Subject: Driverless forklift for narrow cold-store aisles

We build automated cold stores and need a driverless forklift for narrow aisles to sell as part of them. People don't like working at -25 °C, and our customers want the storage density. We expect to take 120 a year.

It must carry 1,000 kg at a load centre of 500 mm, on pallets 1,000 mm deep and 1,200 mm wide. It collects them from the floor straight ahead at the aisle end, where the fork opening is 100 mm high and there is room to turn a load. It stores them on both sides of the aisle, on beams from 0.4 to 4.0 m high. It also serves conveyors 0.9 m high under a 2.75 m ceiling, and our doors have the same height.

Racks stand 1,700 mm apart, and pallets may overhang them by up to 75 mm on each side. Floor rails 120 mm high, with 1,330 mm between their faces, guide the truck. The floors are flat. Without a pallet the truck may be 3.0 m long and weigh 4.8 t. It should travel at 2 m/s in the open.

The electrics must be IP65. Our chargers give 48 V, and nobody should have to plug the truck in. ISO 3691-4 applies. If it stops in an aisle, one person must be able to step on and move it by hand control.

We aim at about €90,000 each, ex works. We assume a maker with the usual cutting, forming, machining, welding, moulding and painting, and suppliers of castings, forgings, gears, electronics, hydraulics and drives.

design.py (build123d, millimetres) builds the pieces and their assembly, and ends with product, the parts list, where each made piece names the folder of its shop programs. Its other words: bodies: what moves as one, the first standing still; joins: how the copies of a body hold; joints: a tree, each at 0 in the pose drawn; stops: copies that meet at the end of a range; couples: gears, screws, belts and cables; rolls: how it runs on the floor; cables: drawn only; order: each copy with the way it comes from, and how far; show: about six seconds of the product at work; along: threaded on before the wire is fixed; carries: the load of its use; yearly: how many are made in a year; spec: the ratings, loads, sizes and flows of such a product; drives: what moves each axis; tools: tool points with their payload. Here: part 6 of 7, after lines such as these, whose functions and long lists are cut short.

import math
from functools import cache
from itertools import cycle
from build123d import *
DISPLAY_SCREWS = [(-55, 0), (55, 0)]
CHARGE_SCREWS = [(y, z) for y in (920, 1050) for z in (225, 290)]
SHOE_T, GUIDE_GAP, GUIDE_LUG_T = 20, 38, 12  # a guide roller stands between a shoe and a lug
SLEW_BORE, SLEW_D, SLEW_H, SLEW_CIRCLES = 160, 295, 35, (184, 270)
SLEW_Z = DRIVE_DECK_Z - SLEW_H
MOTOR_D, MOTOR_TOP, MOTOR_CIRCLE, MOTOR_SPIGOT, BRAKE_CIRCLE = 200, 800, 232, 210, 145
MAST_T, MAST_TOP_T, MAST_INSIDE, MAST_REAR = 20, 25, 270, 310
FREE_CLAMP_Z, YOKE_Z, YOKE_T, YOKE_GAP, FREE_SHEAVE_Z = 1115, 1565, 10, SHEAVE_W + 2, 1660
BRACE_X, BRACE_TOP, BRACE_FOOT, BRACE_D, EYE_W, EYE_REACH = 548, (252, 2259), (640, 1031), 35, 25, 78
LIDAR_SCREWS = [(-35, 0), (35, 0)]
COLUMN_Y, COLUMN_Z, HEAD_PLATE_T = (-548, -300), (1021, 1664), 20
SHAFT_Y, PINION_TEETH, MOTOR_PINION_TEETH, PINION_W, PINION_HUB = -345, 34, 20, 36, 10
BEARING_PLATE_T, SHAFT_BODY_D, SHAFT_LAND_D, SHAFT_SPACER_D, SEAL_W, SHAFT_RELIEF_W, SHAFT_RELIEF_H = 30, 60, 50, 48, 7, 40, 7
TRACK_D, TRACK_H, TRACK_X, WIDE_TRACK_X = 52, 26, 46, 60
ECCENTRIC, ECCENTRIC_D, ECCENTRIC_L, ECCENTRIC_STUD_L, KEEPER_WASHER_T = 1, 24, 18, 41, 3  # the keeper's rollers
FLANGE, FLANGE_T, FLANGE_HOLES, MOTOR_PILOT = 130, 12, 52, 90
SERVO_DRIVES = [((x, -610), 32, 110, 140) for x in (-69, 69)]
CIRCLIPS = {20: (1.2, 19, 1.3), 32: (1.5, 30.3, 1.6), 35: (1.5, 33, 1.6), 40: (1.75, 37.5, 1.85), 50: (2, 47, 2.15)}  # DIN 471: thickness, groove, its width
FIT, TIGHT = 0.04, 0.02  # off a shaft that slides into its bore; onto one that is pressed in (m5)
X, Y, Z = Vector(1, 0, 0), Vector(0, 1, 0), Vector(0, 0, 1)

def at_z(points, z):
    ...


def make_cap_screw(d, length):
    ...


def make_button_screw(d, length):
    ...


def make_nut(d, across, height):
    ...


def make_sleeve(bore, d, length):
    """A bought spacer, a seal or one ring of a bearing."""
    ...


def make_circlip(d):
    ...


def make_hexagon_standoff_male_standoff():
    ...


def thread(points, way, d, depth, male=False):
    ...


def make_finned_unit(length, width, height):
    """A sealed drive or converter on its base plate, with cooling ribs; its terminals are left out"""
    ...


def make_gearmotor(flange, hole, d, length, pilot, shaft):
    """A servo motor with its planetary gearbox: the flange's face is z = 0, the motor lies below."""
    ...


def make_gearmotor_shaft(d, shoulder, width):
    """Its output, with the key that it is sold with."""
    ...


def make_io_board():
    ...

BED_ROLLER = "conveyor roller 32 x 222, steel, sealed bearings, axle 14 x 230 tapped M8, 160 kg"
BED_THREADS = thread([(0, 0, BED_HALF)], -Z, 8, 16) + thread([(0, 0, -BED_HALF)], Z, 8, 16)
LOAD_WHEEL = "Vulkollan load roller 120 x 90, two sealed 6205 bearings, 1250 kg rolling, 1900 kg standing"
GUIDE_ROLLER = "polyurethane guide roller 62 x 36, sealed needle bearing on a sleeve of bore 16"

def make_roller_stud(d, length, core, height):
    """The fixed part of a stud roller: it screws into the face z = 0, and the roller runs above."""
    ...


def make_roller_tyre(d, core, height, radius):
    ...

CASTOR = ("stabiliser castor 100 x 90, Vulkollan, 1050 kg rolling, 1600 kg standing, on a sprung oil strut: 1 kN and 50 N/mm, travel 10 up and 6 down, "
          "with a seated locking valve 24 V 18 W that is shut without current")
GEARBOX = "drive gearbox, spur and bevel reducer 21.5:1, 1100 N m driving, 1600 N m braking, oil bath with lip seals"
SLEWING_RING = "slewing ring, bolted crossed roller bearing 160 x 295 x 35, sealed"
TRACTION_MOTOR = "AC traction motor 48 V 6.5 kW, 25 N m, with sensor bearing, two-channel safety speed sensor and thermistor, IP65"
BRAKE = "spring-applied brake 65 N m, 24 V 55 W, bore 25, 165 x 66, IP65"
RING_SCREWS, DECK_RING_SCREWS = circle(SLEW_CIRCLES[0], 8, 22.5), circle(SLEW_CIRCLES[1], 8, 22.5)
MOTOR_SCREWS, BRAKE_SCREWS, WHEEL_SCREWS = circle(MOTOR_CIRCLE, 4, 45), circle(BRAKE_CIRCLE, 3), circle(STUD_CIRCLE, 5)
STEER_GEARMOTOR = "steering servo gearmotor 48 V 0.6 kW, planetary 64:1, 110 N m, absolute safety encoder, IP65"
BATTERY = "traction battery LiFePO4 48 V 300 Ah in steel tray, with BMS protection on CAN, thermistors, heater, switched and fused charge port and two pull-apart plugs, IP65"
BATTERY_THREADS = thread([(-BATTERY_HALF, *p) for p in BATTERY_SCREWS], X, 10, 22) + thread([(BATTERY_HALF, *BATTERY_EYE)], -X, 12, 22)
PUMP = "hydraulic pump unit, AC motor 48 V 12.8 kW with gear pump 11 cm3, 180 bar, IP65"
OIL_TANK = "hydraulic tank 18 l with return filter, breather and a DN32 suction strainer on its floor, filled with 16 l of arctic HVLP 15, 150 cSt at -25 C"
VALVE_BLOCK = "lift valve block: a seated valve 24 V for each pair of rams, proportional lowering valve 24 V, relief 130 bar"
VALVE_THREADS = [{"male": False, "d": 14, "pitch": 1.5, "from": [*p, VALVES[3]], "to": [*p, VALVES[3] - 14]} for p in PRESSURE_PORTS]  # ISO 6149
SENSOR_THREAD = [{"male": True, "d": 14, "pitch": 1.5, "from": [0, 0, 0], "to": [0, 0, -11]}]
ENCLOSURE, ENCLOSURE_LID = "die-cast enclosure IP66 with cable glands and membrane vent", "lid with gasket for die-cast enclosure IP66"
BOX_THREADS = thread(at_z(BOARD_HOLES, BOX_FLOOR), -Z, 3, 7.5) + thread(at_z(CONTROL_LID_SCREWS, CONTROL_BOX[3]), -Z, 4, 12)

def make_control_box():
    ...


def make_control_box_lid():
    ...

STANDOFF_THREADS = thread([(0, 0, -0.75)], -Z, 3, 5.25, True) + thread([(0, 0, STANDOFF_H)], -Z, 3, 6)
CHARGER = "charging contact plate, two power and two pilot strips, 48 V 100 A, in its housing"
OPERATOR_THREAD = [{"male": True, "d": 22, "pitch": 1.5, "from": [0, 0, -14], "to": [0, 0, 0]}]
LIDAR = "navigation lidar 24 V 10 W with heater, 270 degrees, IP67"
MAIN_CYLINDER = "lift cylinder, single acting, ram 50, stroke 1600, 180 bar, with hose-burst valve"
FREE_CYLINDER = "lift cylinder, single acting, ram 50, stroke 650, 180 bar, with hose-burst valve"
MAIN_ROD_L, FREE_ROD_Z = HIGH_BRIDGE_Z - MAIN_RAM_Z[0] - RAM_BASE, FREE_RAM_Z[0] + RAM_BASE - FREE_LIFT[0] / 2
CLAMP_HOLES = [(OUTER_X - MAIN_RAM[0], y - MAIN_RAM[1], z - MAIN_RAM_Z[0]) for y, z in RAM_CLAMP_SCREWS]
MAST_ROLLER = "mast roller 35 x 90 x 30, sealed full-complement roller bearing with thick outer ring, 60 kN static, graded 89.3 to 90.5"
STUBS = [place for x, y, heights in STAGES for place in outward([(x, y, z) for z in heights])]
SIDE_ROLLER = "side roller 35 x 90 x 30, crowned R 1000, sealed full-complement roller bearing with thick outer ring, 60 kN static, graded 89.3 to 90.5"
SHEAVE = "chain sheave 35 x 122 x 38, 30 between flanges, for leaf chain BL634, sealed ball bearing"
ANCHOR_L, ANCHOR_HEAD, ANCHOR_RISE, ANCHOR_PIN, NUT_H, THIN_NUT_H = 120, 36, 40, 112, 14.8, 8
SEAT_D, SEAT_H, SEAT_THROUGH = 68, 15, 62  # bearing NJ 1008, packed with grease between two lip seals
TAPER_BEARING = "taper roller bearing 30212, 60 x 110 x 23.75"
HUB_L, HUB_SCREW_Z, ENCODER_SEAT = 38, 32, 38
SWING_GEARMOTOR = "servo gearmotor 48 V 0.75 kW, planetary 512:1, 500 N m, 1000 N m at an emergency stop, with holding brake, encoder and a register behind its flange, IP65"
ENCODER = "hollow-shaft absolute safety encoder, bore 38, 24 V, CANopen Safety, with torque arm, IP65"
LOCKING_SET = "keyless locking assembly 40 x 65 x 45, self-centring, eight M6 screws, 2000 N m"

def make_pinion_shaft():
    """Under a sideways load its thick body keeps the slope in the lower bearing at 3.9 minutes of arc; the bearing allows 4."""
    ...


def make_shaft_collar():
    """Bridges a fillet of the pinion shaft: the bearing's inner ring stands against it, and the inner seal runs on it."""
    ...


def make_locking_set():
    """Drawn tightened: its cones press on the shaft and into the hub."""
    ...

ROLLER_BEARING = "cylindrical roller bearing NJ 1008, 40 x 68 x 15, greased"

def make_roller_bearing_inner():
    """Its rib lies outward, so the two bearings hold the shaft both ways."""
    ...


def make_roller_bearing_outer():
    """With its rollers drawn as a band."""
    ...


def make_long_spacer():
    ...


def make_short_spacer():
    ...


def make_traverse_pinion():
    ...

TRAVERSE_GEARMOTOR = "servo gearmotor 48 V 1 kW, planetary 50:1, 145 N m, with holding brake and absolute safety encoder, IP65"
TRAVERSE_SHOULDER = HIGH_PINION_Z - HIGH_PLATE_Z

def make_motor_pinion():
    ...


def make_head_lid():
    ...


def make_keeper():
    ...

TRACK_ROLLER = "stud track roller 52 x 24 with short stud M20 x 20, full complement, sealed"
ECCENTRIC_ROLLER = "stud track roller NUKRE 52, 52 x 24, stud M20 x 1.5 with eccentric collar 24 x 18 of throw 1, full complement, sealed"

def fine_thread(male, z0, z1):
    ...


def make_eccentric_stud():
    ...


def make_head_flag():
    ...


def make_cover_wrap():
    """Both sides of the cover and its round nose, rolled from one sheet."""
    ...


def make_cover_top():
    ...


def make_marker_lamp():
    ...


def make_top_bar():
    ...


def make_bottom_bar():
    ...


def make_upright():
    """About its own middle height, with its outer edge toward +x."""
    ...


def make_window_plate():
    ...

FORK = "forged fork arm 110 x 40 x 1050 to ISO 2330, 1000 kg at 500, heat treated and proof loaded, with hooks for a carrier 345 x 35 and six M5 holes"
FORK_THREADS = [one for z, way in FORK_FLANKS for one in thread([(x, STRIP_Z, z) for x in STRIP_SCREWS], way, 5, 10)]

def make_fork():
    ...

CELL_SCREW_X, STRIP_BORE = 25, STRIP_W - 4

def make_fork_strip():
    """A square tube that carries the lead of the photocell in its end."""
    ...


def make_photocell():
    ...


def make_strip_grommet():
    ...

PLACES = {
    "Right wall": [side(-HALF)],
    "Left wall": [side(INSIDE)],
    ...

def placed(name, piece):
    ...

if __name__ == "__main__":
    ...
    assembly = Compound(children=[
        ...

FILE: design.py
        *placed("Pinion shaft", make_pinion_shaft()),  # Pinion shaft
        *placed("Shaft collar", make_shaft_collar()),  # Shaft collar
        *placed("Shaft bearing inner", make_roller_bearing_inner()),  # Shaft bearing inner
        *placed("Shaft bearing outer", make_roller_bearing_outer()),  # Shaft bearing outer
        *placed("Long spacer", make_long_spacer()),  # Long spacer
        *placed("Short spacer", make_short_spacer()),  # Short spacer
        *placed("Inner shaft seal", make_sleeve(SHAFT_LAND_D, SEAT_THROUGH, SEAL_W)),  # Inner shaft seal
        *placed("Outer shaft seal", make_sleeve(SHAFT_SPACER_D, SEAT_D, SEAL_W)),  # Outer shaft seal
        *placed("Traverse pinion", make_traverse_pinion()),  # Traverse pinion
        *placed("Locking set", make_locking_set()),  # Locking set
        *placed("Traverse motor", make_gearmotor(FLANGE, FLANGE_HOLES, 115, 320, MOTOR_PILOT - FIT, 32)),  # Traverse motor
        *placed("Traverse motor shaft", make_gearmotor_shaft(32, TRAVERSE_SHOULDER, PINION_W)),  # Traverse motor shaft
        *placed("Traverse motor screw", make_cap_screw(8, 30)),  # Traverse motor screw
        *placed("Motor pinion", make_motor_pinion()),  # Motor pinion
        *placed("Motor circlip", make_circlip(32)),  # Motor circlip
        *placed("Head lid", make_head_lid()),  # Head lid
        *placed("Lid screw", make_button_screw(8, 30)),  # Lid screw
        *placed("Keeper", make_keeper()),  # Keeper
        *placed("Keeper screw", make_cap_screw(8, 35)),  # Keeper screw
        *placed("Track roller stud", make_roller_stud(20, 20, 30, TRACK_H)),  # Track roller stud
        *placed("Track roller", make_roller_tyre(TRACK_D, 30, TRACK_H, 1)),  # Track roller
        *placed("Eccentric stud", make_eccentric_stud()),  # Eccentric stud
        *placed("Eccentric roller", make_roller_tyre(TRACK_D, 30, TRACK_H, 1)),  # Eccentric roller
        *placed("Eccentric washer", make_sleeve(21, 37, KEEPER_WASHER_T)),  # Eccentric washer
        *placed("Eccentric nut", make_nut(20, 30, 10)),  # Eccentric nut
        *placed("Head flag", make_head_flag()),  # Head flag
        *placed("Flag screw", make_button_screw(6, 12)),  # Flag screw
        *placed("Servo drive", make_finned_unit(*SERVO_DRIVES[0][1:])),  # Servo drive
        *placed("Servo drive screw", make_cap_screw(6, 16)),  # Servo drive screw
        *placed("Head box", make_control_box()),  # Head box
        *placed("Head box screw", make_cap_screw(6, 12)),  # Head box screw
        *placed("Head box lid", make_control_box_lid()),  # Head box lid
        *placed("Head box lid screw", make_cap_screw(4, 10)),  # Head box lid screw
        *placed("Head standoff", make_hexagon_standoff_male_standoff()),  # Head standoff
        *placed("Head board", make_io_board()),  # Head board
        *placed("Head board screw", make_cap_screw(3, 6)),  # Head board screw
        *placed("Cover wrap", make_cover_wrap()),  # Cover wrap
        *placed("Cover top", make_cover_top()),  # Cover top
        *placed("Cover screw", make_button_screw(5, 10)),  # Cover screw
        *placed("Marker lamp", make_marker_lamp()),  # Marker lamp
        *placed("Marker screw", make_cap_screw(4, 10)),  # Marker screw
        *placed("Top bar", make_top_bar()),  # Top bar
        *placed("Bottom bar", make_bottom_bar()),  # Bottom bar
        *placed("Upright", make_upright()),  # Upright
        *placed("Window plate", make_window_plate()),  # Window plate
        *placed("Carrier washer", make_sleeve(13, 24, 2.5)),  # Carrier washer
        *placed("Carrier screw", make_cap_screw(12, 60)),  # Carrier screw
        *placed("Fork", make_fork()),  # Fork
        *placed("Fork lock screw", make_cap_screw(10, 65)),  # Fork lock screw
        *placed("Fork stop screw", make_cap_screw(10, 16)),  # Fork stop screw
        *placed("Fork strip", make_fork_strip()),  # Fork strip
        *placed("Strip screw", make_cap_screw(5, 10)),  # Strip screw
        *placed("Photocell", make_photocell()),  # Photocell
        *placed("Photocell screw", make_button_screw(3, 8)),  # Photocell screw
        *placed("Strip grommet", make_strip_grommet()),  # Strip grommet
    ])


# ---------------------------------------------------------------- product

WHITE, BLACK, ORANGE = "#eceef0 paint", "#1f1f21 paint", "#ec7f22 paint"


def made(folder, material, finish):
    return {"folder": folder, "material": material, "finish": finish}


def bought(name, material, finish, grams, threads=None):
    return {"bought": name, "material": material, "finish": finish, "grams": grams, **({"threads": threads} if threads else {})}


def circlip(d):
    thickness, floor, width = CIRCLIPS[d]
    return {**bought(f"shaft circlip DIN 471 {d} x {thickness}, groove {floor} x {width}", "spring steel", "blackened steel", round(d * d / 280, 1)), "flexible": True}


def copies(*names):
    """A piece's name stands for all its copies."""
    return [copy for name in names for copy in ([f"{name}-{k + 1}" for k in range(len(PLACES[name]))] if name in PLACES else [name])]


def some(first, last, *names):
    return [f"{name}-{k}" for name in names for k in range(first, last + 1)]


def guides(stage):
    """What carries the rollers of the first, second or third moving frame."""
    low, high = 4 * stage - 3, 4 * stage
    return (some(low, high, "Roller stub", "Roller circlip", "Mast roller race", "Side roller race") + some(2 * stage - 1, 2 * stage, "Side block")
            + some(len(STUBS) + low, len(STUBS) + high, "Roller stub", "Roller circlip"))


def rail_pads(stage):
    return some(2 * stage - 1, 2 * stage, "Rail pad") + some(4 * stage - 3, 4 * stage, "Rail pad screw")


def anchor_sets(first, last):
    return some(first, last, "Chain anchor", "Anchor top nut", "Anchor nut", "Anchor lock nut", "Anchor pin")


def one_each(body, *names):
    return {f"{body} {k + 1}": [copy] for k, copy in enumerate(copies(*names))}


# Every screw, stud and nut in steel is fitted with medium thread-locker.
PIECES = {
    "Right wall": made("right_wall", "structural steel S355", WHITE),
    "Left wall": made("left_wall", "structural steel S355", WHITE),
    "Floor": made("floor", "structural steel S355", WHITE),
    "Bulkhead": made("bulkhead", "structural steel S355", WHITE),
    "Vent wall": made("vent_wall", "structural steel S355", WHITE),
    "Hose grommet": bought("oval cable grommet for slot 100 x 28, 9 long", "rubber EPDM", "black rubber", 10),
    "Partition": made("partition", "structural steel S355", WHITE),
    "Battery lid": made("battery_lid", "structural steel S355", WHITE),
    "Battery grommet": bought("oval cable grommet for slot 100 x 30, 25 long", "rubber EPDM", "black rubber", 20),
    "Well front": made("well_front", "structural steel S355", WHITE),
    "Well side": made("well_side", "structural steel S355", WHITE),
    "Well floor": made("well_floor", "structural steel S355", WHITE),
    "Castor shelf": made("castor_shelf", "structural steel S355", WHITE),
    "Drive deck": made("drive_deck", "structural steel S355", WHITE),
    "Rear wall": made("rear_wall", "structural steel S355", WHITE),
    "Deck bar": made("deck_bar", "structural steel S355", WHITE),
    "Tyre hatch": made("tyre_hatch", "structural steel S355", WHITE),
    "Tyre hatch screw": {"bought": "ISO7380 M8x16", "finish": "blackened steel"},
    "Jack pad": made("jack_pad", "structural steel S355", WHITE),
    "Hose shelf": made("hose_shelf", "structural steel S355", WHITE),
    "Shelf gusset": made("shelf_gusset", "structural steel S355", WHITE),
    "Leg deck": made("leg_deck", "structural steel S355", WHITE),
    "Inner leg plate": made("inner_leg_plate", "structural steel S355", WHITE),
    "Outer leg plate": made("outer_leg_plate", "structural steel S355", WHITE),
    "Leg core": made("leg_core", "structural steel S355", WHITE),
    "Leg root": made("leg_root", "structural steel S355", WHITE),
    "Sill": made("sill", "structural steel S355", WHITE),
    "Leg nose": made("leg_nose", "structural steel S355", WHITE),
    "Nose lug": made("nose_lug", "structural steel S355", WHITE),
    "Nose shoe": made("nose_shoe", "structural steel S355", WHITE),
    "Roller lug": made("roller_lug", "structural steel S355", WHITE),
    "Roller shoe": made("roller_shoe", "structural steel S355", WHITE),
    "Scanner plate": made("scanner_plate", "structural steel S355", WHITE),
    "Tie cleat": made("tie_cleat", "structural steel S355", WHITE),
    "Rub rail": made("rub_rail", "mild steel S235", "#b4b6b8 paint"),
    "Trunnion block": made("trunnion_block", "structural steel S355", WHITE),
    "Foot guard": made("foot_guard", "structural steel S355", WHITE),
    "Wall boss": made("wall_boss", "structural steel S355", WHITE),
    "Wall doubler": made("wall_doubler", "structural steel S355", WHITE),
    "Bumper plate": made("bumper_plate", "structural steel S355", BLACK),
    "Safety edge": bought("safety edge, EPDM switch strip 40 x 40, two channels, cut to length", "rubber EPDM", "black rubber", 2400),
    "Ballast": made("ballast", "mild steel S235", "dark grey paint"),
    "Ballast screw": {"bought": "ISO10642 M12x40", "finish": "blackened steel"},
    "Bed bar": made("bed_bar", "mild steel S235", "dark grey paint"),
    "Battery stop": made("battery_stop", "mild steel S235", "dark grey paint"),
    "Bed axle": bought(BED_ROLLER, "steel", "zinc steel", 400, BED_THREADS),
    "Bed roller": bought(BED_ROLLER, "steel", "zinc steel", 420),
    "Bed screw": {"bought": "ISO10642 M8x25", "finish": "blackened steel"},
    "Rear ballast": made("rear_ballast", "mild steel S235", "dark grey paint"),
    "Rear ballast screw": {"bought": "ISO10642 M10x30", "finish": "blackened steel"},
    "Tie bar": made("tie_bar", "mild steel S235", BLACK),
    "Tie screw": {"bought": "ISO10642 M10x45", "finish": "blackened steel"},
    "Load wheel": bought(LOAD_WHEEL, "polyurethane on steel", "#ee7f1f plastic", 3700),
    "Load wheel sleeve": bought(LOAD_WHEEL, "steel", "steel", 450),
    "Axle": made("axle", "alloy steel 42CrMo4", "blackened steel"),
    "Axle flag": made("axle_flag", "structural steel S355", "blackened steel"),
    "Axle screw": {"bought": "ISO10642 M8x20", "finish": "blackened steel"},
    "Guide sleeve": bought(GUIDE_ROLLER, "steel", "zinc steel", 80),
    "Guide roller": bought(GUIDE_ROLLER, "polyurethane on steel", "#ee7f1f plastic", 300),
    "Guide pin": bought("low-head shoulder screw 16 x 50, M12, head 24 x 4, 10.9", "steel", "blackened steel", 105, thread([(0, 0, -GUIDE_GAP - GUIDE_LUG_T)], -Z, 12, 18, True)),
    "Castor shim": made("castor_shim", "galvanised steel DX51D", "zinc steel"),
    "Castor plate": bought(CASTOR, "steel", "zinc steel", 3400),
    "Castor screw": {"bought": "ISO4762 M10x30", "finish": "blackened steel"},
    "Castor fork": bought(CASTOR, "steel", "zinc steel", 1750),
    "Castor wheel": bought(CASTOR, "polyurethane on steel", "#ee7f1f plastic", 2700),
    "Gearbox housing": bought(GEARBOX, "cast iron", "dark grey paint", 27000, thread(at_z(RING_SCREWS, SLEW_Z), -Z, 10, 22)),
    "Gearbox output": bought(GEARBOX, "steel", "steel", 6500, thread(at_z(WHEEL_SCREWS, 5), Z, 12, 20.9)),
    "Gearbox layshaft": bought(GEARBOX, "steel", "steel", 3800),
    "Gearbox pinion": bought(GEARBOX, "steel", "steel", 420),
    "Drive wheel": bought("polyurethane drive wheel 343 x 130, five holes on 100, 2600 kg", "polyurethane on steel", "#ee7f1f plastic", 24000),
    "Wheel screw": {"bought": "ISO4762 M12x30", "finish": "blackened steel"},
    "Slewing outer ring": bought(SLEWING_RING, "bearing steel 100Cr6", "ground steel", 6600, thread(at_z(DECK_RING_SCREWS, 0), Z, 10, SLEW_H)),
    "Slewing inner ring": bought(SLEWING_RING, "bearing steel 100Cr6", "ground steel", 4800),
    "Slewing screw": {"bought": "ISO4762 M10x45", "finish": "blackened steel"},
    "Steering gear": made("steering_gear", "alloy steel 42CrMo4", "steel"),
    "Steering gear screw": {"bought": "ISO4762 M10x100", "finish": "blackened steel"},
    "Traction stator": bought(TRACTION_MOTOR, "steel and copper", "black paint", 34000, thread(at_z(BRAKE_SCREWS, MOTOR_TOP), -Z, 8, 18)),
    "Traction motor screw": {"bought": "ISO4762 M8x30", "finish": "blackened steel"},
    "Traction rotor": bought(TRACTION_MOTOR, "steel and aluminium", "steel", 16000),
    "Brake magnet": bought(BRAKE, "steel", "zinc steel", 7000),
    "Brake disc": bought(BRAKE, "steel with friction lining", "steel", 700),
    "Brake screw": {"bought": "ISO4762 M8x80", "finish": "blackened steel"},
    "Steering bridge": made("steering_bridge", "structural steel S355", "zinc steel"),
    "Bridge washer": {"bought": "ISO7089 M10", "finish": "zinc steel"},
    "Bridge screw": {"bought": "ISO4762 M10x30", "finish": "blackened steel"},
    "Steering motor": bought(STEER_GEARMOTOR, "steel and aluminium", "black paint", 6800),
    "Steering motor shaft": bought(STEER_GEARMOTOR, "steel", "steel", 400),
    "Steering motor screw": {"bought": "ISO4762 M8x20", "finish": "blackened steel"},
    "Steering pinion": made("steering_pinion", "case-hardening steel 16MnCr5", "steel"),
    "Steering circlip": circlip(20),
    "Battery": bought(BATTERY, "steel", "dark grey paint", 400000, BATTERY_THREADS),
    "Battery screw": {"bought": "ISO4762 M10x40", "finish": "blackened steel"},
    "Battery eye": bought("eye bolt DIN580 M12, 340 kg, steel C15E, zinc-plated", "steel", "zinc steel", 170, thread([(0, 0, 0)], -Z, 12, 20.5, True)),
    "Pump motor": bought(PUMP, "steel and copper", "black paint", 59600),
    "Pump screw": {"bought": "ISO4762 M10x20", "finish": "blackened steel"},
    "Oil tank": bought(OIL_TANK, "steel", "black paint", 27000),
    "Valve block": bought(VALVE_BLOCK, "steel", "zinc steel", 8200, VALVE_THREADS),
    "Pressure sensor": bought("safety pressure sensor 0 to 250 bar, 24 V, two channels, M14 x 1.5, IP67", "stainless steel", "steel", 120, SENSOR_THREAD),
    "Control box": bought(ENCLOSURE, "aluminium", "grey paint", 520, BOX_THREADS),
    "Control box lid": bought(ENCLOSURE_LID, "aluminium", "grey paint", 110),
    "Control lid screw": {"bought": "ISO4762 M4x12", "finish": "blackened steel"},
    "Body standoff": bought("male-female hexagon standoff M3 x 10 + 6, 5.5 across flats, brass", "brass", "brass", 2.23, STANDOFF_THREADS),
    "Body board": made("io_board", "FR4", "green plastic"),
    "Body board screw": {"bought": "ISO4762 M3x6", "finish": "blackened steel"},
    "Safety controller": bought("safety controller 24 V 15 W, PL d, with speed monitor and CANopen Safety, 32 inputs, two analogue, eight two-pole outputs of 4 A, all short-circuit proof, IP65", "aluminium", "yellow paint", 1100),
    "Converter": bought("DC-DC converter 48 V to 24 V 20 A with current limit and enable input, IP67", "aluminium", "aluminium", 1400),
    "Control fuses": bought("sealed holder with four blade fuses 32 V: 10 A, 5 A, 4 A and 4 A, and through terminals, IP67", "PBT", "black plastic", 140),
    "Horn": bought("electronic horn 24 V 2.4 W, 100 dB, IP65", "PA6", "black plastic", 180),
    "Unit screw": {"bought": "ISO4762 M6x16", "finish": "blackened steel"},
    "Power panel": made("power_panel", "aluminium 6061-T6", "aluminium"),
    "Panel screw": {"bought": "ISO4762 M8x20", "finish": "blackened steel"},
    "Traction inverter": bought("AC motor controller 48 V 350 A with CAN and two-channel safe torque off, IP65", "aluminium", "black plastic", 3600),
    "Pump inverter": bought("AC motor controller 48 V 450 A with CAN, IP65", "aluminium", "black plastic", 3900),
    "Steering drive": bought("steering controller 48 V 45 A with CAN, IP65", "aluminium", "black plastic", 900),
    "Contactor": bought("sealed DC contactor 48 V 500 A, coil 24 V, with mirror contact", "steel", "black plastic", 650),
    "Main fuse": bought("fuse 500 A 80 V in covered holder", "PBT", "black plastic", 220),
    "Branch fuses": bought("covered holder with three bolt-in fuses 58 V: 60 A, 50 A and 20 A", "PBT", "black plastic", 160),
    "Drive screw": {"bought": "ISO4762 M6x12", "finish": "blackened steel"},
    "Battery isolator": bought("battery isolator switch 48 V 500 A, breaks under load, lockable handle, two M12 studs, IP67", "PA6", "#d8122c plastic", 650),
    "Isolator screw": {"bought": "ISO4762 M5x16", "finish": "blackened steel"},
    "Charge housing": bought(CHARGER, "steel", "grey paint", 2600, thread(at_z(CHARGE_SCREWS, 0), -Z, 8, 16)),
    "Charge insulator": bought(CHARGER, "phenolic laminate", "#6fae3c plastic", 900),
    "Charge strip": bought(CHARGER, "copper", "#d9992e paint", 135),
    "Charge screw": {"bought": "ISO4762 M8x20", "finish": "blackened steel"},
    "Safety scanner": bought("safety laser scanner 24 V 4 W, 275 degrees, protective field 4 m, IP65", "aluminium", "black paint", 670),
    "Scanner screw": {"bought": "ISO4762 M6x16", "finish": "blackened steel"},
    "Pedal": bought("dead-man foot switch 24 V, two channels, 80 x 134, IP67", "aluminium", "black paint", 420),
    "Pedal screw": {"bought": "ISO4762 M4x12", "finish": "blackened steel"},
    "Presence mat": bought("safety switch mat 250 x 280 x 9, 24 V, two channels, IP67", "rubber NBR", "black rubber", 900),
    "Door": made("door", "steel DC01", ORANGE),
    "Door screw": {"bought": "ISO7380 M5x12", "finish": ORANGE},
    "Rear panel": made("rear_panel", "steel DC01", ORANGE),
    "Rear panel screw": {"bought": "ISO7380 M5x12", "finish": "blackened steel"},
    "Deck": made("deck", "steel DC01", BLACK),
    "Motor cover": made("motor_cover", "steel DC01", BLACK),
    "Deck screw": {"bought": "ISO7380 M5x12", "finish": "blackened steel"},
    "Stop button": bought("emergency stop button 22 mm, 44 mm head, twist release, 2 NC", "PA6", "#d8122c plastic", 60, OPERATOR_THREAD),
    "Key switch": bought("key selector switch 22 mm, off, manual and automatic, 60 V", "PA6", "black plastic", 60, OPERATOR_THREAD),
    "Joystick": bought("sealed Hall joystick 22 mm, 24 V, CAN", "PA6", "black plastic", 90, OPERATOR_THREAD),
    "Panel nut": bought("panel nut M22 x 1.5", "PA6", "grey plastic", 4, [{"male": False, "d": 22, "pitch": 1.5, "from": [0, 0, 0], "to": [0, 0, 5]}]),
    "Display": bought("operator display 5 inch in desk housing, 24 V 6 W, CAN, IP65", "PC-ABS", "black plastic", 450, thread(at_z(DISPLAY_SCREWS, 0), Z, 5, 11)),
    "Display screw": {"bought": "ISO4762 M5x12", "finish": "blackened steel"},
    "Hand pad": made("hand_pad", "foam", "black plastic"),
    "Pad screw": {"bought": "ISO7380 M6x40", "finish": WHITE},
    "Pad nut": {"bought": "ISO4032 M6", "finish": "blackened steel"},
    "Guard frame": made("guard_frame", "structural steel S355", WHITE),
    "Guard screw": {"bought": "ISO10642 M12x30", "finish": WHITE},
    "Roof": made("roof", "structural steel S355", WHITE),
    "Roof grommet": bought("cable grommet for hole 36, 9 long", "rubber EPDM", "black rubber", 6),
    "Roof rim": made("roof_rim", "structural steel S355", WHITE),
    "Roof bar": made("roof_bar", "structural steel S355", WHITE),
    "Roof slat": made("roof_slat", "structural steel S355", WHITE),
    "Warning lamp": bought("red LED warning spot 24 V 6 W on its bracket, IP67", "aluminium", "#9c0f22 plastic", 420),
    "Lamp screw": {"bought": "ISO4762 M6x10", "finish": "blackened steel"},
    "Aerial": bought("dual-band Wi-Fi rod aerial on wall mount", "glass fibre", "dark grey plastic", 160),
    "Aerial screw": {"bought": "ISO4762 M6x16", "finish": "blackened steel"},
    "Roof tray": made("roof_tray", "steel DC01", ORANGE),
    "Tray grommet": bought("cable grommet for hole 36, 6 long", "rubber EPDM", "black rubber", 5),
    "Tray foot": made("tray_foot", "aluminium 6061-T6", ORANGE),
    "Tray screw": {"bought": "ISO4762 M8x40", "finish": "blackened steel"},
    "Navigation computer": bought("fanless navigation computer 24 V 45 W with CAN and Wi-Fi, -40 C, IP65", "aluminium", "black anodised aluminium", 3200),
    "Computer screw": {"bought": "ISO4762 M6x10", "finish": "blackened steel"},
    "Roof hood": made("roof_hood", "steel DC01", ORANGE),
    "Hood end": made("hood_end", "steel DC01", ORANGE),
    "Hood front": made("hood_front", "steel DC01", ORANGE),
    "Hood screw": {"bought": "ISO7380 M5x8", "finish": ORANGE},
    "Outer rail": made("outer_rail", "structural steel S355", BLACK),
    "Mast sole": made("mast_sole", "structural steel S355", BLACK),
    "Mast foot": made("mast_foot", "structural steel S355", BLACK),
    "Trunnion": made("trunnion", "structural steel S355", BLACK),
    "Trunnion cap": made("trunnion_cap", "structural steel S355", BLACK),
    "Trunnion screw": {"bought": "ISO4762 M16x70", "finish": "blackened steel"},
    "Collar side": made("collar_side", "structural steel S355", BLACK),
    "Collar cheek": made("collar_cheek", "structural steel S355", BLACK),
    "Mast tie screw": {"bought": "ISO4762 M12x70", "finish": "blackened steel"},
    "Collar back": made("collar_back", "structural steel S355", BLACK),
    "High collar": made("high_collar", "structural steel S355", BLACK),
    "Ram clamp": made("ram_clamp", "structural steel S355", BLACK),
    "Ram clamp screw": {"bought": "ISO4762 M8x30", "finish": "blackened steel"},
    "Mast gusset": made("mast_gusset", "structural steel S355", BLACK),
    "Mast boss": made("mast_boss", "structural steel S355", BLACK),
    "Mast top": made("mast_top", "structural steel S355", BLACK),
    "Mast stay": made("mast_stay", "structural steel S355", BLACK),
    "Rail doubler": made("rail_doubler", "structural steel S355", BLACK),
    "Outer web": made("outer_web", "structural steel S355", BLACK),
    "Top web": made("top_web", "structural steel S355", BLACK),
    "Outer spine": made("outer_spine", "structural steel S355", BLACK),
    "Outer post": made("outer_post", "wear steel 450 HB", BLACK),
    "Mast tab": made("mast_tab", "structural steel S355", BLACK),
    "Brace": made("brace", "structural steel S355", BLACK),
    "Brace sleeve": made("brace_sleeve", "structural steel S355", BLACK),
    "Brace collar": made("brace_collar", "structural steel S355", BLACK),
    "Rod end": bought("rod end M20, bore 20, male", "steel", "blackened steel", 340, thread([(0, 0, 30)], Z, 20, EYE_REACH - 30, True)),
    "Brace nut": {"bought": "ISO4035 M20", "finish": "blackened steel"},
    "Brace screw": {"bought": "ISO4762 M20x45", "finish": "blackened steel"},
    "Lidar tray": made("lidar_tray", "steel DC01", ORANGE),
    "Lidar guard": made("lidar_guard", "steel DC01", ORANGE),
    "Tub screw": {"bought": "ISO4762 M8x16", "finish": "blackened steel"},
    "Lidar": bought(LIDAR, "aluminium", "dark grey paint", 1000, thread(at_z(LIDAR_SCREWS, 0), Z, 6, 12)),
    "Lidar side": bought(LIDAR, "aluminium", "#3f7fe0 paint", 50),
    "Lidar screw": {"bought": "ISO4762 M6x12", "finish": "blackened steel"},
    "Mast encoder": bought("draw-wire safety encoder 2 m, absolute, 24 V, CANopen Safety, IP67", "aluminium", "black anodised aluminium", 800),
    "Mast encoder screw": {"bought": "ISO4762 M6x16", "finish": "blackened steel"},
    "Main barrel": bought(MAIN_CYLINDER, "steel", "black paint", 18500, thread(CLAMP_HOLES, -X, 8, 13)),
    "Main ram": bought(MAIN_CYLINDER, "hard chromed steel", "dark chrome", 34500, thread([(0, 0, MAIN_ROD_L)], -Z, 16, 32)),
    "Main ram screw": {"bought": "ISO4762 M16x50", "finish": "blackened steel"},
    "Free barrel": bought(FREE_CYLINDER, "steel", "black paint", 8200, thread([(0, 0, -MAST_T)], Z, 12, 24)),
    "Barrel washer": bought("large washer DIN 440 M12, 44 x 4", "steel", "zinc steel", 43),
    "Free barrel screw": {"bought": "ISO4762 M12x25", "finish": "blackened steel"},
    "Free ram": bought(FREE_CYLINDER, "hard chromed steel", "dark chrome", 12000, thread([(0, 0, YOKE_Z - FREE_ROD_Z)], -Z, 16, 32)),
    "Roller stub": made("roller_stub", "structural steel S355", "steel"),
    "Mast roller race": bought(MAST_ROLLER, "bearing steel 100Cr6", "ground steel", 220),
    "Mast roller": bought(MAST_ROLLER, "bearing steel 100Cr6", "ground steel", 950),
    "Roller circlip": circlip(35),
    "Side block": made("side_block", "structural steel S355", BLACK),
    "Side roller race": bought(SIDE_ROLLER, "bearing steel 100Cr6", "ground steel", 220),
    "Side roller": bought(SIDE_ROLLER, "bearing steel 100Cr6", "ground steel", 950),
    "Rail pad": made("rail_pad", "acetal (POM)", "white plastic"),
    "Rail pad screw": {"bought": "ISO10642 M5x16", "finish": "blackened steel"},
    "Sheave race": bought(SHEAVE, "bearing steel 100Cr6", "ground steel", 280),
    "Sheave": bought(SHEAVE, "steel", "blackened steel", 2100),
    "Chain anchor": bought("chain anchor bolt M16 x 120 for leaf chain BL634, with its pin", "steel", "blackened steel", 340, thread([(0, 0, 0)], -Z, 16, ANCHOR_L, True)),
    "Anchor top nut": {"bought": "ISO4035 M16", "finish": "blackened steel"},
    "Anchor nut": {"bought": "ISO4032 M16", "finish": "blackened steel"},
    "Anchor lock nut": {"bought": "ISO4035 M16", "finish": "blackened steel"},
    "Anchor pin": bought("slotted spring pin ISO 8752 4 x 24, heavy duty", "spring steel", "blackened steel", 1.5),
    "Slack chain switch": bought("safety position switch with sprung roller lever, 24 V, two channels, -40 C, IP67", "zinc", "black paint", 380),
    "Slack switch screw": {"bought": "ISO4762 M5x16", "finish": "blackened steel"},
    "Right middle rail": made("right_middle_rail", "structural steel S355", BLACK),
    "Left middle rail": made("left_middle_rail", "structural steel S355", BLACK),
    "Low bridge": made("low_bridge", "structural steel S355", BLACK),
    "High bridge": made("high_bridge", "structural steel S355", BLACK),
    "Bridge web": made("bridge_web", "structural steel S355", BLACK),
    "Middle web": made("middle_web", "structural steel S355", BLACK),
    "Middle post": made("middle_post", "wear steel 450 HB", BLACK),
    "Sheave plate": made("sheave_plate", "structural steel S355", BLACK),
    "Chain keeper": made("chain_keeper", "structural steel S355", BLACK),
    "Sheave stub": made("sheave_stub", "structural steel S355", "steel"),
    "Pulley stub": made("pulley_stub", "structural steel S355", "steel"),
    "Hose pulley": made("hose_pulley", "acetal (POM)", "black plastic"),
    "Stub circlip": circlip(35),
    "Right inner rail": made("right_inner_rail", "structural steel S355", BLACK),
    "Left inner rail": made("left_inner_rail", "structural steel S355", BLACK),
    "Inner bridge": made("inner_bridge", "structural steel S355", BLACK),
    "Top stop": made("top_stop", "structural steel S355", BLACK),
    "Bottom stop": made("bottom_stop", "structural steel S355", BLACK),
    "Stop screw": {"bought": "ISO4762 M10x60", "finish": "blackened steel"},
    "Cross brace": made("cross_brace", "structural steel S355", BLACK),
    "Carriage encoder": bought("draw-wire safety encoder 2 m, absolute, 24 V, CANopen Safety, IP67", "aluminium", "black anodised aluminium", 800),
    "Carriage encoder screw": {"bought": "ISO4762 M6x16", "finish": "blackened steel"},
    "Inner post": made("inner_post", "wear steel 450 HB", BLACK),
    "Anchor lug": made("anchor_lug", "structural steel S355", BLACK),
    "Ram foot": made("ram_foot", "structural steel S355", BLACK),
    "Ram strut": made("ram_strut", "structural steel S355", BLACK),
    "Ram steady": made("ram_steady", "structural steel S355", BLACK),
    "Yoke base": made("yoke_base", "structural steel S355", BLACK),
    "Yoke screw": {"bought": "ISO4762 M16x40", "finish": "blackened steel"},
    "Yoke cheek": made("yoke_cheek", "structural steel S355", BLACK),
    "Yoke cap": made("yoke_cap", "structural steel S355", BLACK),
    "Pulley pin": made("pulley_pin", "alloy steel 42CrMo4", "blackened steel"),
    "Yoke pin": made("yoke_pin", "alloy steel 42CrMo4", "blackened steel"),
    "Ram pulley": made("ram_pulley", "acetal (POM)", "black plastic"),
    "Yoke circlip": circlip(35),

    "Carriage cheek": made("carriage_cheek", "structural steel S355", BLACK),
    "Tower side": made("tower_side", "structural steel S355", BLACK),
    "Tower front": made("tower_front", "structural steel S355", BLACK),
    "Tower back": made("tower_back", "structural steel S355", BLACK),
    "Carriage bar": made("carriage_bar", "structural steel S355", BLACK),
    "Low beam": made("low_beam", "structural steel S355", BLACK),
    "High beam": made("high_beam", "structural steel S355", BLACK),
    "Beam lip": made("beam_lip", "wear steel 450 HB", BLACK),
    "Track rail": made("track_rail", "wear steel 450 HB", BLACK),
    "Back rail": made("back_rail", "structural steel S355", BLACK),
    "Wing": made("wing", "structural steel S355", BLACK),
    "Load lug": made("load_lug", "structural steel S355", BLACK),
    "End plate": made("end_plate", "structural steel S355", BLACK),
    "End post": made("end_post", "structural steel S355", BLACK),
    "Cable tray": made("cable_tray", "structural steel S355", "#b4b6b8 paint"),
    "Buffer": bought("rubber buffer 30 x 20, M8", "rubber NR", "black rubber", 32, thread([(0, 0, 0)], -Z, 8, 16, True)),
    "Rack": made("rack", "steel C45", "steel"),
    "Rack shim": made("rack_shim", "mild steel S235", "zinc steel"),
    "Rack screw": {"bought": "ISO10642 M8x50", "finish": "blackened steel"},
    "Rack dowel": bought("slotted spring pin ISO 8752 10 x 50, heavy duty", "spring steel", "blackened steel", 19),
    "Mast clamp": made("mast_clamp", "aluminium 6061-T6", "aluminium"),
    "Mast clamp screw": {"bought": "ISO4762 M6x35", "finish": "blackened steel"},
    "Steady clamp": made("steady_clamp", "aluminium 6061-T6", "aluminium"),
    "Steady clamp screw": {"bought": "ISO4762 M5x40", "finish": "blackened steel"},
    "Trough clamp": made("trough_clamp", "aluminium 6061-T6", "aluminium"),
    "Trough clamp screw": {"bought": "ISO4762 M5x25", "finish": "blackened steel"},
    "Chain guide": made("chain_guide", "structural steel S355", BLACK),
    "Chain end": bought("end bracket with strain relief for energy chain 10 x 32, R 55", "PA6-GF30", "black plastic", 12),
    "Chain end screw": {"bought": "ISO10642 M5x12", "finish": "blackened steel"},
    "Chain arm": made("chain_arm", "structural steel S355", BLACK),
    "Head side": made("head_side", "structural steel S355", BLACK),
    "Column strip": made("column_strip", "structural steel S355", BLACK),
    "Swing buffer": bought("rubber buffer 40 x 20, M8", "rubber NR", "black rubber", 55, thread([(0, 0, 0)], -Z, 8, 16, True)),
    "Head back": made("head_back", "structural steel S355", BLACK),
    "Head grommet": bought("cable grommet for hole 30.5, 20 long", "rubber EPDM", "black rubber", 9),
    "Low bearing plate": made("low_bearing_plate", "structural steel S355", BLACK),
    "High bearing plate": made("high_bearing_plate", "structural steel S355", BLACK),
    "Head front": made("head_front", "structural steel S355", BLACK),
    "Front grommet": bought("oval cable grommet for slot 70 x 34, 8 long", "rubber EPDM", "black rubber", 7),
    "Gear hatch": made("gear_hatch", "steel DC01", BLACK),
    "Gear hatch screw": {"bought": "ISO7380 M5x10", "finish": "blackened steel"},
    "Stop lug": made("stop_lug", "structural steel S355", BLACK),
    "Arm deck": made("arm_deck", "structural steel S355", BLACK),
    "Deck grommet": bought("cable grommet for hole 40, 20 long", "rubber EPDM", "black rubber", 12),
    "Housing plate": made("housing_plate", "structural steel S355", BLACK),
    "Pivot housing": made("pivot_housing", "structural steel S355", BLACK),
    "Bearing cup": bought(TAPER_BEARING, "bearing steel 100Cr6", "ground steel", 290),
    "Bearing cone": bought(TAPER_BEARING, "bearing steel 100Cr6", "ground steel", 590),
    "Pivot seal": bought("rotary shaft seal 75 x 110 x 10, type AS, low-temperature NBR", "rubber NBR", "black rubber", 70),
    "Seal ring": made("seal_ring", "steel C45", "steel"),
    "Pivot shaft": made("pivot_shaft", "alloy steel 42CrMo4", "steel"),
    "Lug key": bought("square-ended key 18 x 11 to DIN 6885, cut to 30", "steel C45", "steel", 47),
    "Wheel key": bought("round-ended key 14 x 9 x 56 to DIN 6885, hardened and tempered", "alloy steel 42CrMo4", "steel", 52),
    "Pivot lug": made("pivot_lug", "structural steel S355", BLACK),
    "Pivot end plate": made("pivot_end_plate", "structural steel S355", "zinc steel"),
    "Pivot grommet": bought("cable grommet for hole 20.5, 7 long", "rubber EPDM", "black rubber", 3),
    "Pivot shim": bought("shim ring 60 x 75 x 1, steel, DIN 988", "steel", "steel", 12),
    "Pivot end screw": {"bought": "ISO4762 M8x20", "finish": "blackened steel"},
    "Swing wheel": made("swing_wheel", "case-hardening steel 16MnCr5", "steel"),
    "Wheel circlip": circlip(50),
    "Swing motor": bought(SWING_GEARMOTOR, "steel and aluminium", "black paint", 13500),
    "Swing motor shaft": bought(SWING_GEARMOTOR, "steel", "steel", 900),
    "Swing motor screw": {"bought": "ISO4762 M8x30", "finish": "blackened steel"},
    "Swing dowel": bought("slotted spring pin ISO 8752 10 x 24, heavy duty", "spring steel", "blackened steel", 9),
    "Swing pinion": made("swing_pinion", "case-hardening steel 16MnCr5", "steel"),
    "Swing circlip": circlip(32),
    "Swing encoder": bought(ENCODER, "aluminium", "black anodised aluminium", 330),
    "Encoder hub": bought(ENCODER, "steel", "steel", 120, thread([(24, 0, HUB_SCREW_Z)], -X, 4, 5)),
    "Hub screw": {"bought": "ISO4026 M4x6", "finish": "blackened steel"},
    "Encoder post": bought("aluminium spacer 6.4 x 10 x 80", "aluminium", "aluminium", 10),
    "Encoder screw": {"bought": "ISO4762 M6x100", "finish": "blackened steel"},
    "Pinion shaft": made("pinion_shaft", "alloy steel 42CrMo4", "steel"),
    "Shaft collar": made("shaft_collar", "steel C45", "steel"),
    "Shaft bearing inner": bought(ROLLER_BEARING, "bearing steel 100Cr6", "ground steel", 65),
    "Shaft bearing outer": bought(ROLLER_BEARING, "bearing steel 100Cr6", "ground steel", 155),
    "Long spacer": made("long_spacer", "steel C45", "steel"),
    "Short spacer": made("short_spacer", "steel C45", "steel"),
    "Inner shaft seal": bought("rotary shaft seal 50 x 62 x 7, type AS, low-temperature NBR", "rubber NBR", "black rubber", 16),
    "Outer shaft seal": bought("rotary shaft seal 48 x 68 x 7, type AS, low-temperature NBR", "rubber NBR", "black rubber", 25),
    "Traverse pinion": made("traverse_pinion", "case-hardening steel 16MnCr5", "steel"),
    "Locking set": bought(LOCKING_SET, "steel", "blackened steel", 690),
    "Traverse motor": bought(TRAVERSE_GEARMOTOR, "steel and aluminium", "black paint", 12800),
    "Traverse motor shaft": bought(TRAVERSE_GEARMOTOR, "steel", "steel", 900),
    "Traverse motor screw": {"bought": "ISO4762 M8x30", "finish": "blackened steel"},
    "Motor pinion": made("motor_pinion", "case-hardening steel 16MnCr5", "steel"),
    "Motor circlip": circlip(32),
    "Head lid": made("head_lid", "structural steel S355", BLACK),
    "Lid screw": {"bought": "ISO7380 M8x30", "finish": "blackened steel"},
    "Keeper": made("keeper", "structural steel S355", BLACK),
    "Keeper screw": {"bought": "ISO4762 M8x35", "finish": "blackened steel"},
    "Track roller stud": bought(TRACK_ROLLER, "bearing steel 100Cr6", "blackened steel", 200, thread([(0, 0, 0)], -Z, 20, 20, True)),
    "Track roller": bought(TRACK_ROLLER, "bearing steel 100Cr6", "ground steel", 250),
    "Eccentric stud": bought(ECCENTRIC_ROLLER, "bearing steel 100Cr6", "blackened steel", 260, fine_thread(True, -HEAD_PLATE_T, -ECCENTRIC_STUD_L)),
    "Eccentric roller": bought(ECCENTRIC_ROLLER, "bearing steel 100Cr6", "ground steel", 250),
    "Eccentric washer": {"bought": "ISO7089 M20", "finish": "blackened steel"},
    "Eccentric nut": bought("thin hexagon nut M20 x 1.5 to ISO 8675", "steel", "blackened steel", 36, fine_thread(False, 0, 10)),
    "Head flag": made("head_flag", "steel DC01", "zinc steel"),
    "Flag screw": {"bought": "ISO7380 M6x12", "finish": "blackened steel"},
    "Servo drive": bought("servo drive 48 V 30 A, 60 A peak, with CAN, brake output and safe torque off, IP65", "aluminium", "black anodised aluminium", 650),
    "Servo drive screw": {"bought": "ISO4762 M6x16", "finish": "blackened steel"},
    "Head box": bought(ENCLOSURE, "aluminium", "grey paint", 520, BOX_THREADS),
    "Head box screw": {"bought": "ISO4762 M6x12", "finish": "blackened steel"},
    "Head box lid": bought(ENCLOSURE_LID, "aluminium", "grey paint", 110),
    "Head box lid screw": {"bought": "ISO4762 M4x10", "finish": "blackened steel"},
    "Head standoff": bought("male-female hexagon standoff M3 x 10 + 6, 5.5 across flats, brass", "brass", "brass", 2.23, STANDOFF_THREADS),
    "Head board": made("io_board", "FR4", "green plastic"),
    "Head board screw": {"bought": "ISO4762 M3x6", "finish": "blackened steel"},
    "Cover wrap": made("cover_wrap", "steel DC01", BLACK),
    "Cover top": made("cover_top", "steel DC01", BLACK),
    "Cover screw": {"bought": "ISO7380 M5x10", "finish": "blackened steel"},
    "Marker lamp": bought("LED marker lamp 24 V 1 W, smoked lens, IP67", "PC", "dark grey plastic", 60, thread([(0, y, 0) for y in (-25, 25)], Z, 4, 10)),
    "Marker screw": {"bought": "ISO4762 M4x10", "finish": "blackened steel"},
    "Top bar": made("top_bar", "structural steel S355", BLACK),
    "Bottom bar": made("bottom_bar", "structural steel S355", BLACK),
    "Upright": made("upright", "structural steel S355", BLACK),
    "Window plate": made("window_plate", "structural steel S355", BLACK),
    "Carrier washer": {"bought": "ISO7089 M12", "finish": "blackened steel"},
    "Carrier screw": {"bought": "ISO4762 M12x60", "finish": "blackened steel"},
    "Fork": bought(FORK, "alloy steel 42CrMo4", BLACK, 50000, FORK_THREADS),
    "Fork lock screw": {"bought": "ISO4762 M10x65", "finish": "blackened steel"},
    "Fork stop screw": {"bought": "ISO4762 M10x16", "finish": "blackened steel"},
    "Fork strip": made("fork_strip", "mild steel S235", ORANGE),
    "Strip screw": {"bought": "ISO4762 M5x10", "finish": "blackened steel"},
    "Photocell": bought("fork-tip photocell 24 V, background suppression, IP67", "PBT", "black plastic", 25, thread([(CELL_SCREW_X, 0, STRIP_BORE / 2)], -Z, 3, 8)),
    "Photocell screw": {"bought": "ISO7380 M3x8", "finish": "blackened steel"},
    "Strip grommet": bought("cable grommet for square tube 24 x 2, cable 5", "rubber EPDM", "black rubber", 6),
}

BODIES = {
    "chassis": copies("Floor"),
    "drive unit": copies("Gearbox housing", "Slewing inner ring", "Steering gear", "Steering gear screw", "Traction stator", "Traction motor screw",
        "Brake magnet", "Brake screw"),
    "drive wheel": copies("Gearbox output", "Drive wheel", "Wheel screw"),
    "layshaft": copies("Gearbox layshaft"),
    "traction rotor": copies("Gearbox pinion", "Traction rotor", "Brake disc"),
    "steering pinion": copies("Steering motor shaft", "Steering pinion", "Steering circlip"),
    "middle mast": guides(1) + rail_pads(1) + copies("Main ram", "Main ram screw", "Sheave race-1", "Sheave race-2", "Right middle rail", "Left middle rail", "Low bridge",
        "High bridge", "Bridge web", "Middle web", "Middle post", "Sheave plate", "Chain keeper", "Sheave stub", "Pulley stub", "Stub circlip"),
    "inner mast": guides(2) + rail_pads(2) + anchor_sets(3, 6) + copies("Free barrel", "Barrel washer", "Free barrel screw", "Right inner rail", "Left inner rail",
        "Inner bridge", "Top stop", "Bottom stop", "Stop screw", "Cross brace", "Carriage encoder", "Carriage encoder screw", "Inner post",
        "Anchor lug", "Ram foot", "Ram strut", "Ram steady", "Mast clamp-2", "Mast clamp screw-3", "Mast clamp screw-4", "Steady clamp", "Steady clamp screw"),
    "free ram 1": copies("Free ram-1", "Sheave race-3", "Yoke base-1", "Yoke screw-1", "Yoke cheek-1", "Yoke cheek-2", "Yoke cap-1", "Pulley pin",
        "Yoke circlip-1"),
    "free ram 2": copies("Free ram-2", "Sheave race-4", "Yoke base-2", "Yoke screw-2", "Yoke cheek-3", "Yoke cheek-4", "Yoke cap-2", "Yoke pin", "Yoke circlip-2"),
    "carriage": guides(3) + anchor_sets(7, 8) + copies("Carriage cheek", "Tower side", "Tower front", "Tower back", "Carriage bar", "Low beam", "High beam",
        "Beam lip", "Track rail", "Back rail", "Wing", "Load lug", "End plate", "End post", "Cable tray", "Buffer", "Rack", "Rack shim", "Rack screw", "Rack dowel",
        "Trough clamp", "Trough clamp screw", "Chain guide", "Chain end-1", "Chain end screw-1", "Chain end screw-2"),
    "hose pulley": copies("Hose pulley"),
    "ram pulley": copies("Ram pulley"),
    "head": copies("Head side", "Head back", "Head grommet", "Low bearing plate", "High bearing plate", "Head front", "Front grommet", "Stop lug",
        "Arm deck", "Deck grommet", "Housing plate", "Pivot housing", "Bearing cup", "Pivot seal", "Swing motor", "Swing motor screw",
        "Swing encoder", "Encoder post", "Encoder screw", "Shaft bearing outer", "Traverse motor", "Traverse motor screw", "Head lid", "Lid screw",
        "Keeper", "Keeper screw", "Track roller stud", "Head flag", "Flag screw", "Servo drive", "Servo drive screw", "Head box", "Head box screw",
        "Head box lid", "Head box lid screw", "Head standoff", "Head board", "Head board screw", "Cover wrap", "Cover top", "Cover screw",
        "Marker lamp", "Marker screw", "Column strip", "Swing buffer", "Gear hatch", "Gear hatch screw", "Chain arm", "Chain end-2", "Chain end screw-3",
        "Chain end screw-4", "Inner shaft seal", "Outer shaft seal", "Swing dowel", "Eccentric stud", "Eccentric washer", "Eccentric nut"),
    "forks": copies("Bearing cone", "Seal ring", "Pivot shaft", "Lug key", "Wheel key", "Pivot lug", "Pivot end plate", "Pivot grommet", "Pivot shim",
        "Pivot end screw", "Swing wheel", "Wheel circlip", "Encoder hub", "Hub screw", "Top bar", "Bottom bar", "Upright", "Window plate", "Carrier washer",
        "Carrier screw", "Fork", "Fork lock screw", "Fork stop screw", "Fork strip", "Strip screw", "Photocell", "Photocell screw", "Strip grommet"),
    "swing pinion": copies("Swing motor shaft", "Swing pinion", "Swing circlip"),
    "pinion shaft": copies("Pinion shaft", "Shaft collar", "Shaft bearing inner", "Long spacer", "Short spacer", "Traverse pinion", "Locking set"),
    "traverse motor": copies("Traverse motor shaft", "Motor pinion", "Motor circlip"),
    **one_each("load wheel", "Load wheel"),
    **one_each("guide roller", "Guide roller"),
    **one_each("castor", "Castor fork"),
    **one_each("castor wheel", "Castor wheel"),
    **one_each("mast roller", "Mast roller"),
    **one_each("side roller", "Side roller"),
    **one_each("bed roller", "Bed roller"),
    **one_each("sheave", "Sheave"),
    **one_each("track roller", "Track roller", "Eccentric roller"),
}

# MAG fillet welds, laid before painting. A pair is welded on the sides that the torch reaches, not all round
WELDS = {
    "Right wall-1": ["Floor-1", "Bulkhead-1", "Vent wall-1", "Partition-1", "Battery lid-1", "Well front-1", "Well floor-1", "Rear wall-1",
        "Leg deck-1", "Inner leg plate-1", "Leg root-1", "Roller lug-1", "Roller shoe-1", "Wall boss-1", "Wall doubler-1", "Bumper plate-1"],
    "Left wall-1": ["Floor-1", "Bulkhead-1", "Vent wall-1", "Partition-1", "Battery lid-1", "Castor shelf-1", "Drive deck-1", "Rear wall-1",
        "Leg deck-1", "Inner leg plate-2", "Leg root-2", "Roller lug-2", "Roller shoe-2", "Wall boss-2", "Wall doubler-2", "Bumper plate-1"],
    "Floor-1": ["Bulkhead-1", "Partition-1"],
    "Bulkhead-1": ["Vent wall-1", "Battery lid-1", "Hose shelf-1", "Shelf gusset-1", "Shelf gusset-2", "Leg deck-1", "Inner leg plate-1",
        "Inner leg plate-2", "Sill-1"],
    "Partition-1": ["Battery lid-1", "Well side-1", "Well floor-1", "Castor shelf-1", "Drive deck-1"],
    "Battery lid-1": ["Well front-1", "Well side-1"],
    "Well front-1": ["Well side-1", "Well floor-1"],
    "Well side-1": ["Well floor-1", "Drive deck-1", "Rear wall-1"],
    "Well floor-1": ["Rear wall-1"],
    "Castor shelf-1": ["Rear wall-1"],
    "Drive deck-1": ["Rear wall-1"],
    "Rear wall-1": ["Bumper plate-1", "Jack pad-1", "Jack pad-2"],
    "Bumper plate-1": ["Jack pad-1", "Jack pad-2"],
    "Hose shelf-1": ["Shelf gusset-1", "Shelf gusset-2"],
    "Deck bar-1": ["Well side-1", "Left wall-1"],
    "Collar cheek-1": ["Bulkhead-1"],
    "Collar cheek-2": ["Bulkhead-1"],
    "Leg deck-1": ["Inner leg plate-1", "Inner leg plate-2", "Outer leg plate-1", "Outer leg plate-2", "Leg core-1", "Leg core-2", "Leg root-1",
        "Leg root-2", "Sill-1", "Nose lug-1", "Nose lug-2", "Scanner plate-1", "Trunnion block-1", "Trunnion block-2", "Foot guard-1", "Foot guard-2"],
    "Inner leg plate-1": ["Leg core-1", "Leg root-1", "Sill-1", "Leg nose-1", "Nose lug-1", "Nose shoe-1", "Tie cleat-1"],
    "Inner leg plate-2": ["Leg core-2", "Leg root-2", "Sill-1", "Leg nose-2", "Nose lug-2", "Nose shoe-2", "Tie cleat-2", "Scanner plate-1"],
    "Outer leg plate-1": ["Leg core-1", "Leg root-1", "Leg nose-1", "Nose lug-1", "Nose shoe-1", "Rub rail-1"],
    "Outer leg plate-2": ["Leg core-2", "Leg root-2", "Leg nose-2", "Nose lug-2", "Nose shoe-2", "Rub rail-2"],
    "Leg core-1": ["Leg root-1"],
    "Leg core-2": ["Leg root-2"],
    "Leg root-1": ["Rub rail-1"],
    "Leg root-2": ["Rub rail-2"],
    "Leg nose-1": ["Nose lug-1", "Nose shoe-1"],
    "Leg nose-2": ["Nose lug-2", "Nose shoe-2"],
    "Ballast-1": ["Bed bar-1", "Bed bar-2", "Battery stop-1"],
    "Guard frame-1": ["Roof-1", "Roof rim-1", "Roof bar-1", "Roof bar-2"],
    "Guard frame-2": ["Roof-1", "Roof rim-1", "Roof bar-1", "Roof bar-2"],
    "Roof-1": ["Roof rim-1", "Roof bar-1", "Roof bar-2"],
    "Roof bar-1": ["Roof slat-1", "Roof slat-2", "Roof slat-3", "Roof slat-4", "Roof slat-5", "Roof slat-6", "Roof slat-7"],
    "Roof bar-2": ["Roof slat-1", "Roof slat-2", "Roof slat-3", "Roof slat-4", "Roof slat-5", "Roof slat-6", "Roof slat-7"],
    "Roof hood-1": ["Hood end-1", "Hood end-2"],
    "Hood front-1": ["Hood end-1", "Hood end-2"],
    "Outer rail-1": ["Mast sole-1", "Mast foot-1", "Trunnion-1", "Collar side-1", "Mast gusset-1", "Mast top-1", "Rail doubler-1"],
    "Outer rail-2": ["Mast sole-1", "Mast foot-2", "Trunnion-2", "Collar side-2", "Mast gusset-2", "Mast top-1", "Rail doubler-2", "Mast tab-1"],
    "Brace-1": ["Brace sleeve-1", "Brace collar-1"],
    "Brace-2": ["Brace sleeve-2", "Brace collar-2"],
    "Mast sole-1": ["Mast foot-1", "Mast foot-2", "Outer post-1"],
    "Mast foot-1": ["Trunnion-1"],
    "Mast foot-2": ["Trunnion-2"],
    "Collar side-1": ["Collar back-1", "Mast stay-1", "Rail doubler-1"],
    "Collar side-2": ["Collar back-1", "Mast stay-2", "Rail doubler-2"],
    "Collar back-1": ["Outer web-1", "Outer post-1"],
    "High collar-1": ["Ram clamp-1", "Ram clamp-2", "Mast stay-1", "Mast stay-2", "Rail doubler-1", "Rail doubler-2", "Outer web-1", "Outer post-1"],
    "Ram clamp-1": ["Mast stay-1", "Rail doubler-1"],
    "Ram clamp-2": ["Mast stay-2", "Rail doubler-2"],
    "Mast gusset-1": ["Mast boss-1", "Mast top-1", "Mast stay-1", "Rail doubler-1", "Top web-1"],
    "Mast gusset-2": ["Mast boss-2", "Mast top-1", "Mast stay-2", "Rail doubler-2", "Top web-1"],
    "Mast top-1": ["Top web-1", "Outer post-1"],
    "Outer web-1": ["Outer post-1"],
    "Top web-1": ["Outer post-1"],
    "Outer spine-1": ["High collar-1", "Top web-1", "Outer post-1"],
    "Lidar tray-1": ["Lidar guard-1"],
    "Roller stub-1": ["Right middle rail-1"],
    "Roller stub-2": ["Right middle rail-1"],
    "Roller stub-3": ["Left middle rail-1"],
    "Roller stub-4": ["Left middle rail-1"],
    "Roller stub-5": ["Right inner rail-1"],
    "Roller stub-6": ["Right inner rail-1"],
    "Roller stub-7": ["Left inner rail-1"],
    "Roller stub-8": ["Left inner rail-1"],
    "Roller stub-9": ["Carriage cheek-1"],
    "Roller stub-10": ["Carriage cheek-1"],
    "Roller stub-11": ["Carriage cheek-2"],
    "Roller stub-12": ["Carriage cheek-2"],
    "Side block-1": ["Low bridge-1", "Roller stub-13", "Roller stub-14"],
    "Side block-2": ["Middle web-1", "Roller stub-15", "Roller stub-16"],
    "Side block-3": ["Cross brace-1", "Roller stub-17", "Roller stub-18"],
    "Side block-4": ["Cross brace-1", "Roller stub-19", "Roller stub-20"],
    "Side block-5": ["Tower back-1", "Roller stub-21", "Roller stub-22"],
    "Side block-6": ["Tower back-1", "Roller stub-23", "Roller stub-24"],
    "Right middle rail-1": ["Low bridge-1", "High bridge-1", "Sheave plate-1"],
    "Left middle rail-1": ["Low bridge-1", "High bridge-1", "Sheave plate-2"],
    "Low bridge-1": ["Middle web-1", "Middle post-1", "Sheave plate-1", "Sheave plate-2"],
    "High bridge-1": ["Bridge web-1", "Middle post-1", "Sheave plate-1", "Sheave plate-2"],
    "Bridge web-1": ["Middle post-1", "Sheave plate-1", "Sheave plate-2"],
    "Middle web-1": ["Middle post-1", "Sheave plate-1", "Sheave plate-2"],
    "Sheave plate-1": ["Sheave stub-1", "Chain keeper-1"],
    "Sheave plate-2": ["Pulley stub-1", "Chain keeper-2"],
    "Right inner rail-1": ["Inner bridge-1", "Cross brace-1", "Anchor lug-1", "Ram foot-1", "Ram strut-1", "Ram steady-1"],
    "Left inner rail-1": ["Inner bridge-1", "Cross brace-1", "Anchor lug-2", "Ram foot-2", "Ram strut-2", "Ram steady-2"],
    "Inner bridge-1": ["Top stop-1", "Top stop-2", "Inner post-1"],
    "Cross brace-1": ["Inner post-1", "Anchor lug-1", "Anchor lug-2"],
    "Ram foot-1": ["Ram strut-1"],
    "Ram foot-2": ["Ram strut-2"],
    "Yoke base-1": ["Yoke cheek-1", "Yoke cheek-2"],
    "Yoke base-2": ["Yoke cheek-3", "Yoke cheek-4"],
    "Yoke cap-1": ["Yoke cheek-1", "Yoke cheek-2"],
    "Yoke cap-2": ["Yoke cheek-3", "Yoke cheek-4"],
    "Carriage cheek-1": ["Tower back-1", "Carriage bar-1", "Carriage bar-2", "Low beam-1", "High beam-1", "Back rail-1", "Wing-1", "Load lug-1"],
    "Carriage cheek-2": ["Tower back-1", "Carriage bar-1", "Carriage bar-2", "Low beam-1", "High beam-1", "Back rail-1", "Wing-2", "Load lug-2"],
    "Tower side-1": ["Tower front-1", "Tower back-1", "Carriage bar-1", "Carriage bar-2"],
    "Tower side-2": ["Tower front-1", "Tower back-1", "Carriage bar-1", "Carriage bar-2"],
    "Tower front-1": ["Carriage bar-1", "Carriage bar-2"],
    "Tower back-1": ["Carriage bar-1", "Carriage bar-2"],
    "Carriage bar-1": ["Back rail-1", "Wing-1", "Wing-2"],
    "Carriage bar-2": ["High beam-1"],
    "Low beam-1": ["Track rail-1", "Back rail-1", "End plate-1", "End post-1", "Chain guide-1"],
    "High beam-1": ["Beam lip-1", "Wing-1", "Wing-2", "End plate-1", "End post-1"],
    "Track rail-1": ["End plate-1"],
    "Back rail-1": ["Wing-1", "Wing-2", "End plate-1", "End post-1", "Cable tray-1"],
    "Wing-1": ["Load lug-1"],
    "Wing-2": ["Load lug-2"],
    "Head side-1": ["Column strip-1", "Head back-1", "Low bearing plate-1", "High bearing plate-1", "Head front-1", "Arm deck-1", "Housing plate-1", "Housing plate-2"],
    "Head side-2": ["Column strip-2", "Head back-1", "Low bearing plate-1", "High bearing plate-1", "Head front-1", "Arm deck-1", "Housing plate-1", "Housing plate-2"],
    "Head back-1": ["Low bearing plate-1", "High bearing plate-1", "Stop lug-1", "Chain arm-1"],
    "Head front-1": ["Arm deck-1"],
    "Housing plate-1": ["Pivot housing-1"],
    "Housing plate-2": ["Pivot housing-1"],
    "Cover wrap-1": ["Cover top-1"],
    "Top bar-1": ["Upright-1", "Upright-2", "Window plate-1"],
    "Bottom bar-1": ["Upright-1", "Upright-2", "Window plate-1"],
}
# The grommets are rubber, and are only pushed into their holes by hand
PRESSED = [
    ("Mast roller race", "Roller stub"), ("Bearing cup", "Pivot housing"), ("Pivot seal", "Pivot housing"), ("Strip grommet", "Fork strip"),
    ("Shaft bearing outer-1", "Low bearing plate"), ("Shaft bearing outer-2", "High bearing plate"), ("Roof grommet", "Roof"), ("Tray grommet", "Roof tray"),
    ("Bearing cone", "Pivot shaft"), ("Shaft bearing inner", "Pinion shaft"), ("Deck grommet", "Arm deck"), ("Head grommet", "Head back"),
    ("Front grommet", "Head front"), ("Hose grommet", "Vent wall"), ("Battery grommet", "Partition"), ("Pivot grommet-1", "Pivot end plate"),
    ("Pivot grommet-2", "Pivot shaft"), ("Anchor pin", "Chain anchor"), ("Swing dowel", "Arm deck"), ("Swing dowel", "Swing motor"), ("Shaft collar", "Pinion shaft"),
    *[(f"{side} shaft seal-{k}", plate) for side in ("Inner", "Outer") for k, plate in ((1, "Low bearing plate"), (2, "High bearing plate"))],
]
JOINS = [[a, b, "weld"] for a, others in WELDS.items() for b in others]
JOINS += [[a, b, "press"] for one, other in PRESSED for a, b in zip(copies(one), cycle(copies(other)))]
JOINS += [[a, b, "press"] for a, b in zip(copies("Side roller race"), copies("Roller stub")[len(STUBS):])]
JOINS += [[f"Locking set-{k}", other, "press"] for k in (1, 2) for other in ("Pinion shaft-1", f"Traverse pinion-{k}")]  # by its cones, once its screws are tight
JOINS += [[pin, other, "press"] for k, bar in ((1, "Low beam-1"), (2, "High beam-1")) for pin in some(3 * k - 2, 3 * k, "Rack dowel") for other in (f"Rack-{k}", bar)]
JOINS += [["Presence mat-1", "Well floor-1", "glue"]]
JOINS += [["Safety edge-1", "Bumper plate-1", "glue"]]  # its groove is bonded onto the plate's edge
